## Background

An automation supplier builds vacuum grippers for a large packaging and moulding group, which renegotiates its prices every year. The suction cups wear out first and are bought singly as spares. The supplier needs its own range of bellows vacuum suction cups to lift cartons, panes and warm plastic mouldings. None of this work is painted later.

## Goals

| Size | Holding force at −60 kPa, N | Stroke, mm | Room at rest and shut, diameter × height, mm |
|---|---|---|---|
| 5 | 0.8 | 1.5 | 8 × 12 |
| 8 | 1.6 | 3.5 | 14 × 14 |
| 10 | 3.4 | 4.5 | 14 × 19 |
| 15 | 5.9 | 6.5 | 22 × 24 |
| 20 | 9.8 | 10 | 30 × 23 |
| 30 | 22 | 15 | 42 × 33 |
| 40 | 39 | 13.5 | 54 × 34 |
| 50 | 65 | 19 | 68 × 41 |
| 75 | 167 | 22 | 94 × 38 |

- Forces are for dry, smooth work; the working load is half. Strokes are without a hanging load.
- Settle on work sloping up to 10°.
- Spring back unaided when vented.
- One of each size together: at most 100 g.
- Cost: at most €9 for one of each, tools apart.
- Volume: 20,000 of each size a year.

## Constraints

- Work up to 120 °C, touched for 10 s; air 5 to 40 °C.
- Sizes 5 to 50 are changed by hand, without glue, and stay on at full holding force.
- The host's ends are fixed:
  - 5, 8: M5 nipple, stem 2.2 mm across and 2 long, barb 2.8.
  - 10, 15: M5 nipple, stem 4 across and 3 long, barb 4.8.
  - 20: M5 fitting, shank 5.2 across and 5 long, head 7.
  - 30, 40: one shared fitting, shank 6.8 across and 6 long, head 9.
  - 50: G1/4 fitting, shank 10.4 across and 9 long, head 12.5.
  - 75: plate 60 across with a central port and four blind M4 holes on a 35 circle. Its loose steel washer is 47.5 across and 1.5 thick, with a 22 hole. The screws are driven from the work's side.

# The design

## What −60 kPa asks of each lip

At 0.06 N/mm², size 75 needs 167 / 0.06 = 2,783 mm², a circle 59.5 mm across. Its lip is 78.5 mm wide and stands on a 2.5 mm land, so it seals a 73.5 mm circle. Size 10 is the tight one: it needs 8.5 mm and seals 9.2 mm. The spare area matters because the lip bends and peels before the full area is used.

A 10° slope under size 75 means 78.5 × tan 10° = 13.8 mm from edge to edge, or 6.9 mm each way from the middle. The 22 mm stroke covers that. On size 5 it is 0.5 mm each way against 1.5 mm.

## One and a half folds, and no metal

| Choice | Alternative | Why it loses |
|---|---|---|
| Lip plus one full fold | Flat cup | Hardly any stroke, and a 13.8 mm gap to close at size 75 |
| | Two full folds | Adds twice the 8.6 mm from waist to band: 34.5 + 17 = 52 mm, over the 38 allowed |
| Rubber grips the host's own part | Moulded-in steel disc | At size 75, 53 mm across and 2 thick, it adds 35 g and takes the set to 120 g. It also adds a bonding step to a wearing part |
| Hard ring round the larger necks | Bare neck | The fitting's head can spread it and pull out |
| | Hose clip | Needs a tool at every change |

The price aim settles the second choice as much as the mass does: a worn cup takes no metal with it.

## A fold that shuts and opens again

One silicone wall is guide, seal and return spring. The waist and the crest of the fold are the hinges. The wall at the waist grows from 0.45 mm on size 5 to 2.4 mm on size 75. The upper cone is thicker than that on every size, up to 2.9 mm on size 75. Both cones spring the cup open. From size 15 up, a thicker band round the crest keeps the fold round. Two small ribs on the lower cone keep the shut fold from clinging to the lip.

Vacuum also tries to draw the waist inwards. Size 75 has the thinnest wall for its opening, 2.4 / 57 = 4.2 percent, against 4.4 percent on size 50 and 7 percent on size 20. It therefore gets silicone of 60 Shore A; the others have 50.

A straight pull is not the limit in this wall. Even with the whole holding force in the waist wall, size 50 sees 65 / (π × 33.4 × 1.4) = 0.44 MPa, and such silicone breaks at about 7 MPa. Repeated bending at the hinges is harder on it, and that is still open.

## Ending the stroke without closing the airway

Sizes 5 to 15 stop on their folded wall. The larger ones have four stops under the roof, with air passing between them:

- Sizes 20, 30 and 40 have cleats that run out into the upper cone and land on the shut waist, 2.4 to 3.2 mm above the work.
- Size 50 has round cleats. They span 28 mm, pass through the 32 mm waist and meet the work.
- Size 75 has four 10 mm studs that span 45 mm inside a 57 mm waist. They end 22 mm above the lip face, which sets the stroke.

## Three ways onto the host

**Nipples, sizes 5 to 15.** The bores are 1.8, 2, 3.6 and 3.8 mm, so every one stretches over its stem. Below the stem the bore steps wider, and the barb catches on that step.

**Fittings, sizes 20 to 50.** A rib in the bore closes round the shank above the head. Size 50 has the highest pressure there: its head pulls on about 34 mm² of rib, at 65 / 34 = 1.9 MPa, a lot for soft rubber. The ring sits level with the rib, so the neck can't spread. It mustn't block the head on its way in either. As the head passes, the neck's section is squeezed by 12 to 19 percent, and the mouth and the relief under the rib give that rubber somewhere to go. Sizes 30 and 40 share a fitting, so they share one ring too, which saves a mould.

**Plate, size 75.** The top is a recess with a rim. The washer is buttoned under the rim, into an undercut 48 mm across and 1.8 high. The screws draw the washer up and squeeze the rim against the plate. That is the seal, and it lies outside all four screws. The driver reaches them through 6.5 mm holes in the cup's roof.

## Materials and moulds

Nitrile is cheaper but is near its limit at 100 °C. Silicone takes 120 °C with room to spare, and its traces do no harm on work that isn't painted.

| Piece | Material | Process | What the process asks |
|---|---|---|---|
| Cups 5, 8, 10, 15 | Silicone, 50 Shore A | Compression moulding | Waist must stretch 120 to 150 percent off the core |
| Cups 20, 30, 40, 50 | Silicone, 50 Shore A | Compression moulding | Side inserts for waist and ring groove |
| Cup 75 | Silicone, 60 Shore A | Compression moulding | Rim stretches 48 / 42.5, or 13 percent, off its undercut |
| Rings 20, 30/40, 50 | Yellow PA6 | Injection moulding | 1° draft both ways from the end of the funnel |

Injecting liquid silicone would give shorter cycles, but it needs metering equipment and cold runners for nine moulds. With eight cavities, a small size needs only 2,500 pressings a year; with two, size 75 needs 10,000. Compression moulding copes with both. The cups are trimmed and post-cured for 4 h at 200 °C. From size 10 up, red and black alternate, so neighbouring sizes are easy to tell apart.

## Putting on rings, changing cups

1. The cup stands on a post under its roof. The ring is wetted with soapy water and pushed straight down, funnel first.
2. The funnel folds the flange in by 0.55 to 0.8 mm a side, and the flange springs back over the ring's flat top. The rubber does the snapping, so the ring needs no catch.
3. The user wets the fitting or nipple and pushes the cup on. Size 75 is buttoned over its washer and its four screws are tightened crosswise.

There are no bought parts, cables or hoses. Ejector, valve and vacuum switch belong to the gripper. The narrowest bore of the bare cups runs from 1.8 mm on size 5 to 10 mm on sizes 50 and 75.

## Check against the brief

| Target | Verdict |
|---|---|
| Holding force | To be tested. Estimates are above the rating on every size, but size 10 has 3.5 N against 3.4 |
| Stroke | To be tested. Estimates reach every target, but size 10 has nothing over, and the stops of sizes 20 to 75 stand right at the target. A stop that comes out long has to be shortened in the mould |
| 10° slope | To be tested; the stroke covers the height difference on every size |
| Spring back | To be tested |
| Room at rest | Met: from 6 × 10.2 mm to 83 × 34.5 mm, each size within its own limit |
| Room when shut | To be tested. Sizes 20 and 40 should swell to about 26 and 48 mm, against 30 and 54 |
| 100 g a set | About 85 g, estimated; to be weighed |
| 120 °C work, 5 to 40 °C air | Met: silicone takes about 200 °C and stays supple well below 0 °C; the PA6 rings never touch the work |
| Host's ends, change by hand | The sizes fit: bores and ribs are 0.2 to 0.4 mm under the stems and shanks, and size 75's undercut is 0.5 mm wider than the washer. Push-on and pull-off forces are to be tested |
| 20,000 a year | Met: at up to 10 min a pressing, the busiest mould, size 75, runs about 1,670 h a year, and one shift has 250 × 8 = 2,000 h |
| €9 a set | Not costed. Silicone, press time, trimming, post-cure and rings have to be priced before release. No moulded-in metal, one ring for two sizes and plain compression moulds serve it |

Weak spots that remain:

- On wet work size 10 probably holds about 3.3 N, just under its dry rating.
- With its working load hanging, a cup closes less far: about 3.7 of 4.5 mm on size 10 and 16.4 of 19 mm on size 50.
- A fitting pushed in dry may take over 100 N, so it has to be wetted.
- A wet size 40 has the least reserve against pulling off, an estimated 1.4 times its holding force.
- Creasing and fatigue at the hinges are unknown until cups have been cycled. No size should be released before that; one that cracks early needs a larger radius at the waist or crest.

design.py (build123d, millimetres) builds the pieces and their assembly, and ends with product, the parts list, where each made piece names the folder of its shop programs. Its other words: bodies: what moves as one, the first standing still; joins: how the copies of a body hold; joints: a tree, each at 0 in the pose drawn; holds_by: the pair that keeps a setting, or hand, or load; order: each copy with the way it comes from, and how far; show: about six seconds of the product at work; stands: false if it is held, hung or bolted down; flexes: a piece that bends as the hinge; part_of: the larger machine; yearly: how many are made in a year; spec: the ratings, loads, sizes and flows of such a product; turn: leaves its place by turning; tools: tool points with their payload.

FILE: design.py
"""Bellows vacuum suction cups with one and a half folds, in nine sizes.

Each cup is one silicone moulding about z, with the face of its lip on z = 0. Air passes from the
lip through the waist and the fold, between the cleats, and out through the bore. The silicone is of
50 Shore A; size 75 is of 60, so that its wide waist stays open under vacuum.
"""
import math
from types import SimpleNamespace as Sizes

from build123d import *

# ---------------------------------------------------------------- sizes
# Lip: its diameter, the height of its edge, the width of the land that it stands on
LIPS = {
    5: Sizes(d=5.6, edge=0.35, land=0.35),
    8: Sizes(d=10.5, edge=0.4, land=0.4),
    10: Sizes(d=10.8, edge=0.4, land=0.8),
    15: Sizes(d=15.6, edge=0.5, land=0.5),
    20: Sizes(d=21.4, edge=0.5, land=0.6),
    30: Sizes(d=34.4, edge=0.6, land=0.8),
    40: Sizes(d=41, edge=0.7, land=1),
    50: Sizes(d=53, edge=1.1, land=1),
    75: Sizes(d=78.5, edge=0.9, land=2.5),
}
# Waist: its opening and height, the radius in its groove, the wall of lip and lower cone
WAISTS = {
    5: Sizes(d=2.2, z=1.2, bend=0.2, wall=0.45),
    8: Sizes(d=3.8, z=1.6, bend=0.3, wall=0.55),
    10: Sizes(d=4.2, z=1.9, bend=0.3, wall=0.55),
    15: Sizes(d=7, z=2.6, bend=0.5, wall=0.7),
    20: Sizes(d=11, z=3.1, bend=0.6, wall=0.8),
    30: Sizes(d=17, z=4.8, bend=1, wall=1.1),
    40: Sizes(d=23, z=3.9, bend=1, wall=1.2),
    50: Sizes(d=32, z=5.2, bend=1.5, wall=1.4),
    75: Sizes(d=57, z=6.5, bend=2, wall=2.4),
}
# Band round the fold: its diameter and heights, the ledges under and over it, the radius on its edges, and the
# radii by which the lower cone (root) and the upper cone (foot) run into those ledges
BANDS = {
    5: Sizes(d=6, bottom=2.3, top=2.9, under=0, over=0, edge=0.5, root=0, foot=0),
    8: Sizes(d=11, bottom=3.4, top=4.2, under=0, over=0, edge=0.6, root=0, foot=0),
    10: Sizes(d=11.1, bottom=4.1, top=4.9, under=0, over=0, edge=0.6, root=0, foot=0),
    15: Sizes(d=17.9, bottom=5.8, top=7.2, under=0.5, over=0.5, edge=0.2, root=0.7, foot=0.5),
    20: Sizes(d=23, bottom=7, top=9, under=1, over=0.5, edge=0.2, root=1, foot=0.4),
    30: Sizes(d=36, bottom=10.8, top=14, under=1.7, over=1.5, edge=0.3, root=1.5, foot=0.8),
    40: Sizes(d=45, bottom=8.5, top=11.5, under=2, over=0.6, edge=0.3, root=2, foot=0.7),
    50: Sizes(d=58.5, bottom=12.6, top=16.7, under=3.8, over=4.3, edge=0.3, root=2, foot=2),
    75: Sizes(d=83, bottom=13, top=17.2, under=2.8, over=3, edge=0.3, root=2.5, foot=1.2),
}
# Upper cone: diameter and height of its top, its blend into the collar, the collar's top and the radius on its edge.
CONES = {
    5: Sizes(d=4.1, z=4, blend=0.3, collar=10.2, edge=0.5),
    8: Sizes(d=6.2, z=7, blend=0.4, collar=12, edge=0.5),
    10: Sizes(d=9, z=6.4, blend=0.4, collar=17, edge=0.6),
    15: Sizes(d=9.4, z=12.2, blend=0.6, collar=21.7, edge=0.3),
    20: Sizes(d=15.2, z=15.4, blend=0, collar=15.4, edge=0),
    30: Sizes(d=24.6, z=20, blend=0.3, collar=23.8, edge=1.2),
    40: Sizes(d=23.6, z=20.7, blend=1.5, collar=24, edge=0.3),
    50: Sizes(d=32, z=24.7, blend=4, collar=27.6, edge=0.3),
    75: Sizes(d=58, z=29.5, blend=0, collar=29.5, edge=0),
}
# Chamber in the fold: diameter, height and radius of its crest, diameter and height of its roof, which
# in a push-on cup runs on as the wide part of the bore
CHAMBERS = {
    5: Sizes(crest=5.3, crest_z=2.6, r=0.2, roof=2.2, roof_z=4.3),
    8: Sizes(crest=10, crest_z=3.8, r=0.4, roof=2.6, roof_z=8.1),
    10: Sizes(crest=10.2, crest_z=4.4, r=0.4, roof=4.6, roof_z=8.5),
    15: Sizes(crest=15.9, crest_z=6.3, r=0.5, roof=4.6, roof_z=13.6),
    20: Sizes(crest=20.6, crest_z=7.9, r=0.6, roof=14.4, roof_z=14),
    30: Sizes(crest=32, crest_z=12, r=1, roof=18.5, roof_z=21.5),
    40: Sizes(crest=41.6, crest_z=10.1, r=1, roof=16, roof_z=22),
    50: Sizes(crest=49.6, crest_z=13.9, r=1.2, roof=24, roof_z=25.2),
    75: Sizes(crest=73.6, crest_z=14.7, r=2, roof=54, roof_z=27.5),
}
STROKES = {5: 1.5, 8: 3.5, 10: 4.5, 15: 6.5, 20: 10, 30: 15, 40: 13.5, 50: 19, 75: 22}
TILT = 10  # each way about the waist, on sloping work
VACUUM_BAR, SAFETY_FACTOR = 0.6, 2
HOLDING_FORCES = {5: 0.8, 8: 1.6, 10: 3.4, 15: 5.9, 20: 9.8, 30: 22, 40: 39, 50: 65, 75: 167}  # N at that vacuum
VENT_RIB_SPAN = (0.3, 0.85)  # of the way from waist to band; it keeps the shut fold from clinging

# Push-on necks, for the barb of an M5 nipple: the bore and its length. The step below catches the barb
PUSH_ON_BORES = {5: Sizes(d=1.8, length=2), 8: Sizes(d=2, length=2), 10: Sizes(d=3.6, length=3), 15: Sizes(d=3.8, length=3)}
PUSH_ON_LEAD_IN = 0.1

# Neck rings: outside diameter, height and edge radius. The bore is wide enough for all the rubber of the flange to pass, and
# opens downward in a funnel that centres the ring on the flange and folds this in
RING_20 = Sizes(d=15, height=2.9, bore=13.2, funnel=14.4, edge=0.2)
RING_30_40 = Sizes(d=21.2, height=3.4, bore=18.4, funnel=20.2, edge=0.4)  # sizes 30 and 40 share their fitting, and so one ring
RING_50 = Sizes(d=28.2, height=5.4, bore=25.2, funnel=27, edge=0.4)
RING_DRAFT = 1
RING_GRIP = 0.2  # the neck is moulded so much larger than the ring's bore
FUNNEL_ANGLE = 20  # to the axis
# Bores for push-in fittings (M5; G1/4 or G3/8; G1/4): the mouth and its depth, and the rib that the fitting's groove takes.
# The wetted head of the fitting passes the mouth, spreads the rib, and seats under it in a relief as wide as the mouth
BORE_20 = Sizes(mouth=7, depth=1.4, rib=5)
BORE_30_40 = Sizes(mouth=9, depth=1.8, rib=6.5)
BORE_50 = Sizes(mouth=12.5, depth=2.6, rib=10)
TAPER_ANGLE = 30
BORE_EDGE = 0.3  # on the mouth, and on the rib's lower edge and root
# Ringed necks: flange over the ring, the radius on its edge, and the faint round step that a mould insert leaves in its face.
# The groove's lower root carries the load, and its radius lies in the ring's funnel
NECKS = {
    20: Sizes(ring=RING_20, bore=BORE_20, flange=14.4, thick=1.9, edge=0.5, mark=0, root=0.5),
    30: Sizes(ring=RING_30_40, bore=BORE_30_40, flange=20, thick=2.3, edge=0.4, mark=15, root=0.8),
    40: Sizes(ring=RING_30_40, bore=BORE_30_40, flange=19.5, thick=2.6, edge=0.4, mark=0, root=0.8),
    50: Sizes(ring=RING_50, bore=BORE_50, flange=26.8, thick=3.5, edge=0.4, mark=20, root=1),
}
MARK_DEPTH = 0.15
# Cleats under the roof, which end the stroke and let the air by: diameter, circle, and how high over the work they land.
# Those that land on the shut waist run out into the cone over it; the round ones of size 50 pass it and meet the work
CLEATS = {
    20: Sizes(d=4, circle=12.2, lands=2.4),
    30: Sizes(d=5.6, circle=18, lands=3.2),
    40: Sizes(d=7.4, circle=20.4, lands=2.6),
    50: Sizes(d=6.5, circle=21.5, lands=0),
}
CLEAT_COUNT = 4
CLEAT_EDGE = 0.5
CLEAT_ROOT = 0.5  # all round each cleat and stud, where it runs into roof or cone

# Top of size 75, for a mounting plate 60 across with four blind M4 holes on PCD 35. The plate's steel washer is
# buttoned under the rim, and its screws are driven from inside the cup through the bolt holes. Their heads bear on
# the washer, which squeezes the rim against the plate: that is the seal, and no screw reaches the room's air.
RIM_D, RIM_BORE, RIM_HEIGHT = 53, 42.5, 5
TOP_EDGE, RIM_FOOT, BOSS_FOOT = 0.25, 1.5, 0.5
UNDERCUT_D, UNDERCUT_HEIGHT, UNDERCUT_EDGE = 48, 1.8, 0.6  # takes the plate's washer
BOSS_D, BOSS_BORE, PASSAGE_D = 20.4, 14, 10
BOLT_HOLE_D, BOLT_CIRCLE, BOLT_COUNT = 6.5, 35, 4
STUD_D, STUD_CHAMFER = 10, 2  # between the bolt holes, under the roof

PLACES = {5: (43.5, -67.4), 8: (23.4, -71.5), 10: (6.1, -67.1), 15: (-11.8, -64.8), 20: (-34, -61.2),
          30: (-67.5, -56.1), 40: (-72.5, -2.8), 50: (-18.7, -7.4), 75: (56.4, -7)}
LYING, LYING_HEADING = 8, 50


# ---------------------------------------------------------------- the bellows that all sizes share
def round_corner(sketch, point, radius):
    """Rounds the corner of a section that lies at (radius, height) point."""
    if radius:
        fillet(sketch.vertices().sort_by_distance(point)[0], radius)


def round_edge(part, diameter, z):
    """The edge of that diameter that runs round a part's axis at height z."""
    return part.edges().filter_by(GeomType.CIRCLE).sort_by(lambda edge: abs(2 * edge.radius - diameter) + (edge.arc_center - Vector(0, 0, z)).length)[0]


def lies_on(edge, shape):
    return all(shape.distance_to(edge @ share) < 0.001 for share in (0.1, 0.5, 0.9))


def waist_arc(size, radius, below, above):
    """Three points of the arc round the waist that runs tangent into the lip, from below, and into the lower cone, to above."""
    waist = WAISTS[size]
    centre = Vector(waist.d / 2 + waist.wall + waist.bend, waist.z)

    def touch(point, side):
        way = Vector(point) - centre
        return centre + way.normalized().rotate(Axis.Z, side * math.degrees(math.acos(radius / way.length))) * radius

    return touch(below, -1), centre - Vector(radius, 0), touch(above, 1)


def bellows_body(size):
    """The outside of lip, waist, band, upper cone and collar, as a full body."""
    lip, waist, band, cone = LIPS[size], WAISTS[size], BANDS[size], CONES[size]
    lip_top, root = (lip.d / 2, lip.edge), (band.d / 2 - band.under, band.bottom)
    band_corners = [(band.d / 2, band.bottom), (band.d / 2, band.top)]
    cone_foot, cone_top, collar_top = (band.d / 2 - band.over, band.top), (cone.d / 2, cone.z), (cone.d / 2, cone.collar)
    groove = waist_arc(size, waist.bend, lip_top, root)
    flank = list(dict.fromkeys([root, *band_corners, cone_foot, cone_top, collar_top]))  # a ledge or collar may be nil
    with BuildPart() as bellows:
        with BuildSketch(Plane.XZ) as section:
            with BuildLine():
                ThreePointArc(*groove)
                Polyline(groove[2], *flank, (0, cone.collar), (0, 0), (lip.d / 2, 0), lip_top, groove[0])
            make_face()
            for corner in band_corners:
                round_corner(section, corner, band.edge)
            round_corner(section, root, band.root)
            round_corner(section, cone_foot, band.foot)
            round_corner(section, cone_top, cone.blend)
            round_corner(section, collar_top, cone.edge)
        revolve(axis=Axis.Z)
        # Vent ribs down the lower cone, left and right
        start, end = (groove[2] + (Vector(root) - groove[2]) * share for share in VENT_RIB_SPAN)
        for side in (-1, 1):
            slope = Vector(side * (end - start).X, 0, (end - start).Y)
            with BuildPart(Plane((side * start.X, 0, start.Y), z_dir=slope)) as rib:
                Cylinder(waist.wall / 2, slope.length, align=(Align.CENTER, Align.CENTER, Align.MIN))
                fillet(rib.edges().filter_by(GeomType.CIRCLE), waist.wall / 4)
    return bellows.part


def chamber_body(size):
    """The air inside lip and fold, up to the roof and round the cleats."""
    lip, waist, room = LIPS[size], WAISTS[size], CHAMBERS[size]
    land, crest, eaves = (lip.d / 2 - lip.land, 0), (room.crest / 2, room.crest_z), (room.roof / 2, room.roof_z)
    throat = waist_arc(size, waist.bend + waist.wall, land, crest)
    with BuildPart() as chamber:
        with BuildSketch(Plane.XZ) as section:
            with BuildLine():
                ThreePointArc(*throat)
                Polyline(throat[2], crest, eaves, (0, room.roof_z), (0, 0), land, throat[0])
            make_face()
            round_corner(section, crest, room.r)
            if size not in PUSH_ON_BORES:
                round_corner(section, eaves, room.r)
        revolve(axis=Axis.Z)
        if size in CLEATS:
            cleat, ceiling = CLEATS[size], chamber.part.shell()
            with BuildPart(mode=Mode.SUBTRACT) as cleats:
                with BuildSketch(Plane.XY.offset(STROKES[size] + cleat.lands)):
                    with PolarLocations(cleat.circle / 2, CLEAT_COUNT, start_angle=180 / CLEAT_COUNT):
                        if cleat.lands:
                            SlotCenterPoint((cleat.d / 2, 0), (0, 0), cleat.d)
                        else:
                            Circle(cleat.d / 2)
                extrude(amount=room.roof_z)
                fillet(cleats.edges().group_by(Axis.Z)[0], CLEAT_EDGE)
            fillet(chamber.edges().filter_by(lambda edge: lies_on(edge, ceiling) and lies_on(edge, cleats.part)), CLEAT_ROOT)
    return chamber.part


def height(size):
    """From the face of the lip to the top."""
    if size in NECKS:
        return CONES[size].collar + NECKS[size].ring.height + NECKS[size].thick
    return CONES[size].collar + (0 if size in PUSH_ON_BORES else RIM_HEIGHT)


def clear_bore(size):
    """The narrowest place of the air's way."""
    if size in NECKS:
        return NECKS[size].bore.rib
    return PUSH_ON_BORES[size].d if size in PUSH_ON_BORES else PASSAGE_D


# ---------------------------------------------------------------- the three kinds of cup, and the ring
def push_on_cup(size):
    """A cup whose plain neck is stretched over a nipple."""
    bore, room = PUSH_ON_BORES[size], CHAMBERS[size]
    bellows, chamber = bellows_body(size), chamber_body(size)
    with BuildPart() as cup:
        add(bellows)
        add(chamber, mode=Mode.SUBTRACT)
        with Locations((0, 0, height(size))):
            CounterSinkHole(bore.d / 2, bore.d / 2 + PUSH_ON_LEAD_IN, counter_sink_angle=90)
        with BuildSketch(Plane.XY.offset(room.roof_z)):
            Circle(room.roof / 2)
        extrude(amount=height(size) - bore.length - room.roof_z, mode=Mode.SUBTRACT)
    return cup.part


def lead_length(wide, narrow, angle):
    """How high a lead-in from one diameter to the other is."""
    return (wide - narrow) / 2 / math.tan(math.radians(angle))


def ringed_cup(size):
    """A cup with a ring groove round its neck, level with the rib in its bore that grips the fitting."""
    neck, shoulder, top = NECKS[size], CONES[size].collar, height(size)
    ring, bore = neck.ring, neck.bore
    core, eave = (ring.bore + RING_GRIP) / 2, shoulder + ring.height
    mouth, rib, taper_top = bore.mouth / 2, bore.rib / 2, top - bore.depth
    bellows, chamber = bellows_body(size), chamber_body(size)
    with BuildPart() as cup:
        add(bellows)
        # Groove and flange
        with BuildSketch(Plane.XZ) as section:
            Polygon((0, shoulder), (core, shoulder), (core, eave), (neck.flange / 2, eave), (neck.flange / 2, top), (0, top), align=None)
            round_corner(section, (core, eave), ring.edge)
            round_corner(section, (neck.flange / 2, top), neck.edge)
        revolve(axis=Axis.Z)
        fillet(round_edge(cup, 2 * core, shoulder), neck.root)
        add(chamber, mode=Mode.SUBTRACT)
        # Mouth, taper, rib and relief
        with BuildSketch(Plane.XZ) as section:
            Polygon((0, CHAMBERS[size].roof_z), (mouth, CHAMBERS[size].roof_z), (mouth, shoulder), (rib, shoulder),
                    (rib, taper_top - lead_length(bore.mouth, bore.rib, TAPER_ANGLE)), (mouth, taper_top), (mouth, top), (0, top), align=None)
            round_corner(section, (mouth, shoulder), BORE_EDGE)
            round_corner(section, (rib, shoulder), BORE_EDGE)
        revolve(axis=Axis.Z, mode=Mode.SUBTRACT)
        if neck.mark:
            with Locations((0, 0, top)):
                Hole(neck.mark / 2, MARK_DEPTH)
        fillet(round_edge(cup, bore.mouth, top), BORE_EDGE)
    return cup.part


def ring_parting(ring):
    """The height at which a ring's funnel ends in its bore. It is drafted both ways from there."""
    return lead_length(ring.funnel, ring.bore, FUNNEL_ANGLE)


def neck_ring(ring):
    """Keeps a neck from spreading off its fitting. It goes on funnel first, and its flat top catches under the flange."""
    parting, slope = ring_parting(ring), math.tan(math.radians(RING_DRAFT))
    below, above = parting * slope, (ring.height - parting) * slope
    foot, top_outside, top_inside = (ring.d / 2 - below, 0), (ring.d / 2 - above, ring.height), (ring.bore / 2 + above, ring.height)
    with BuildPart() as part:
        with BuildSketch(Plane.XZ) as section:
            Polygon((ring.funnel / 2, 0), foot, (ring.d / 2, parting), top_outside, top_inside, (ring.bore / 2, parting), align=None)
            for corner in (foot, top_outside, top_inside):
                round_corner(section, corner, ring.edge)
        revolve(axis=Axis.Z)
    return part.part


def make_cup_75():
    """The largest cup, with a rim that is buttoned over the washer of a mounting plate."""
    floor, roof = CONES[75].collar, CHAMBERS[75].roof_z
    bellows, chamber = bellows_body(75), chamber_body(75)
    with BuildPart() as cup:
        add(bellows)
        add(chamber, mode=Mode.SUBTRACT)
        # Rim and boss
        with BuildSketch(Plane.XY.offset(floor)):
            Circle(RIM_D / 2)
            Circle(RIM_BORE / 2, mode=Mode.SUBTRACT)
            Circle(BOSS_D / 2)
            Circle(BOSS_BORE / 2, mode=Mode.SUBTRACT)
        extrude(amount=RIM_HEIGHT)
        fillet(cup.edges().group_by(Axis.Z)[-1], TOP_EDGE)
        with BuildSketch(Plane.XY.offset(floor)):
            Circle(UNDERCUT_D / 2)
            Circle(BOSS_D / 2, mode=Mode.SUBTRACT)
        extrude(amount=UNDERCUT_HEIGHT, mode=Mode.SUBTRACT)
        fillet(round_edge(cup, RIM_D, floor), RIM_FOOT)
        fillet(round_edge(cup, BOSS_D, floor), BOSS_FOOT)
        bead = floor + UNDERCUT_HEIGHT
        fillet([round_edge(cup, *edge) for edge in ((UNDERCUT_D, floor), (UNDERCUT_D, bead), (RIM_BORE, bead))], UNDERCUT_EDGE)
        # Air passage and bolt holes
        with BuildSketch(Plane.XY.offset(floor)):
            Circle(PASSAGE_D / 2)
            with PolarLocations(BOLT_CIRCLE / 2, BOLT_COUNT):
                Circle(BOLT_HOLE_D / 2)
        extrude(amount=roof - floor, mode=Mode.SUBTRACT)
        fillet(cup.edges(Select.LAST).filter_by(GeomType.CIRCLE).group_by(Axis.Z)[-1], TOP_EDGE)
        # Studs that meet the work at full stroke
        with BuildSketch(Plane.XY.offset(roof)):
            with PolarLocations(BOLT_CIRCLE / 2, BOLT_COUNT, start_angle=180 / BOLT_COUNT):
                Circle(STUD_D / 2)
        studs = extrude(amount=STROKES[75] - roof)
        chamfer(cup.edges(Select.LAST).group_by(Axis.Z)[0], STUD_CHAMFER)
        roots = Compound(studs.faces().group_by(Axis.Z)[-1])
        fillet(cup.edges().filter_by(lambda edge: lies_on(edge, roots)), CLEAT_ROOT)
    return cup.part


def make_cup_50():
    return ringed_cup(50)


def make_cup_40():
    return ringed_cup(40)


def make_cup_30():
    return ringed_cup(30)


def make_cup_20():
    return ringed_cup(20)


def make_cup_15():
    return push_on_cup(15)


def make_cup_10():
    return push_on_cup(10)


def make_cup_8():
    return push_on_cup(8)


def make_cup_5():
    return push_on_cup(5)


def make_ring_50():
    return neck_ring(RING_50)


def make_ring_30_40():
    return neck_ring(RING_30_40)


def make_ring_20():
    return neck_ring(RING_20)


# ---------------------------------------------------------------- places
def lying(size):
    band, cone = BANDS[size], CONES[size]
    at_band = Vector(band.d / 2 - band.edge, band.top - band.edge * math.tan(math.atan2(band.d / 2 - cone.d / 2, cone.z - band.top) / 2))
    at_neck = Vector(cone.d / 2 - cone.edge, cone.collar - cone.edge)
    span = at_neck - at_band
    droop = math.atan2(-span.X, span.Y) + math.asin((band.edge - cone.edge) / span.length)
    lift = at_neck.X * math.cos(droop) + at_neck.Y * math.sin(droop) + cone.edge
    return Pos(*PLACES[size], lift) * Rot(Z=LYING_HEADING) * Rot(Y=90 + math.degrees(droop))


def place(size):
    return lying(size) if size == LYING else Pos(*PLACES[size])


def ring_place(size):
    return place(size) * Pos(Z=CONES[size].collar)


def on_axis(size, z):
    """The point of a cup's centre line at z over its lip."""
    return list((place(size) * Pos(Z=z)).position)


if __name__ == "__main__":
    ring_30_40 = make_ring_30_40()
    assembly = Compound(children=[
        place(75) * make_cup_75(),  # Cup 75-1
        place(50) * make_cup_50(),  # Cup 50-1
        place(40) * make_cup_40(),  # Cup 40-1
        place(30) * make_cup_30(),  # Cup 30-1
        place(20) * make_cup_20(),  # Cup 20-1
        place(15) * make_cup_15(),  # Cup 15-1
        place(10) * make_cup_10(),  # Cup 10-1
        place(8) * make_cup_8(),  # Cup 8-1
        place(5) * make_cup_5(),  # Cup 5-1
        ring_place(50) * make_ring_50(),  # Ring 50-1
        ring_place(40) * ring_30_40,  # Ring 30 40-1
        ring_place(30) * ring_30_40,  # Ring 30 40-2
        ring_place(20) * make_ring_20(),  # Ring 20-1
    ])

RED, BRIGHT_RED, BLACK, YELLOW = "#de2a34 plastic", "#f53c3e plastic", "#3b3d3f plastic", "#f6d01e plastic"
COLOURS = {5: BRIGHT_RED, 8: BRIGHT_RED, 10: BRIGHT_RED, 15: BLACK, 20: RED, 30: BLACK, 40: RED, 50: BLACK, 75: RED}
CUPS = {size: f"Cup {size}-1" for size in STROKES}
RINGS = {50: "Ring 50-1", 40: "Ring 30 40-1", 30: "Ring 30 40-2", 20: "Ring 20-1"}
BELLOWS = {size: f"{'push-on' if size in PUSH_ON_BORES else 'ringed' if size in NECKS else 'bolt-on'} bellows {size}" for size in CUPS}


def tilted(angle):
    """The necks lean over as the lips settle on the work."""
    return {f"{name}.turn": angle for name in BELLOWS.values()}


def drawn(share):
    """At 1, each cup's band has come down on its lip."""
    # Full vacuum then flattens the upper cone as well, to the end of the stroke
    return {f"{name}.slide": share * min(BANDS[size].bottom - LIPS[size].edge - WAISTS[size].wall, STROKES[size]) for size, name in BELLOWS.items()}


product = {
    "name": "Bellows vacuum suction cups, sizes 5 to 75",
    "yearly": 20000,
    "pieces": {
        **{f"Cup {size}": {"folder": f"cup_{size}", "material": "silicone", "finish": COLOURS[size]} for size in CUPS},
        "Ring 50": {"folder": "ring_50", "material": "PA6", "finish": YELLOW},
        "Ring 30 40": {"folder": "ring_30_40", "material": "PA6", "finish": YELLOW},
        "Ring 20": {"folder": "ring_20", "material": "PA6", "finish": YELLOW},
    },
    # In use each cup hangs by its neck on a fitting of the gripper, which also has the ejector, valve and vacuum switch.
    "part_of": "vacuum gripper",
    "stands": False,
    # The cups are independent of each other. The lips stay on the work and are the body that stands still; each neck
    # moves against its own lip, and its cup flexes between the two. A ringed neck is listed by its ring. A cup of one
    # piece is listed whole with its neck, though only what lies above its waist moves
    "bodies": {"lips": [CUPS[size] for size in RINGS], **{f"neck {size}": [RINGS.get(size, CUPS[size])] for size in CUPS}},
    # The ring has no catch that springs: the rubber flange does, and the neck is a tight fit in it
    "joins": [[RINGS[size], CUPS[size], "snap"] for size in RINGS],
    # No axis is driven. Vacuum moves the stroke, the cup's own wall guides it and springs it back, and it ends inside
    # the one piece: on the cleats, the studs or the folded wall. The neck tilts any way, here about one axis
    "joints": [{"name": BELLOWS[size], "type": "turn-slide", "on": "lips", "moves": f"neck {size}",
                "at": on_axis(size, WAISTS[size].z - WAISTS[size].bend),
                "axis": list(-Plane(place(size)).z_dir), "about": list(Plane(place(size)).x_dir),
                "range": {"slide": [0, STROKES[size]], "turn": [-TILT, TILT]},
                "flexes": CUPS[size], "holds_by": "load"} for size in CUPS],
    "tools": [{"on": CUPS[size], "at": on_axis(size, 0), "payload_kg": round(HOLDING_FORCES[size] / SAFETY_FACTOR / 9.81, 2)} for size in CUPS],
    # Each cup stands on a post that bears under its roof. The ring is wetted with soapy water and pushed straight
    # down, funnel first, with 25 N or less: the flange folds in, passes, and springs back over it.
    "order": [{"put": list(CUPS.values())},
              {"put": list(RINGS.values()), "from": [0, 0, 1], "travel": 12}],
    "show": [{"move": tilted(TILT), "seconds": 0.6},
             {"move": tilted(-TILT), "seconds": 0.8},
             {"move": tilted(0), "seconds": 0.5},
             {"move": drawn(1), "seconds": 1},
             {"move": drawn(1), "seconds": 0.7},
             {"move": drawn(0), "seconds": 0.8},
             {"move": drawn(1), "seconds": 0.8},
             {"move": drawn(0), "seconds": 0.8}],
    "spec": {
        "grams": 85,
        # The work hangs from the lip by vacuum, and pulls with the whole holding force before it lets go.
        "loads": [{"on": CUPS[size], "newtons": HOLDING_FORCES[size], "way": list(-Plane(place(size)).z_dir), "at": on_axis(size, 0)} for size in CUPS],
        # The pressure is below the room's, and no valve belongs to a cup; "bar" gives the difference
        "flows": [{"of": "air", "bar": VACUUM_BAR, "in": on_axis(size, LIPS[size].edge), "out": on_axis(size, height(size) - 1),
                   "bore": clear_bore(size)} for size in CUPS],
    },
}
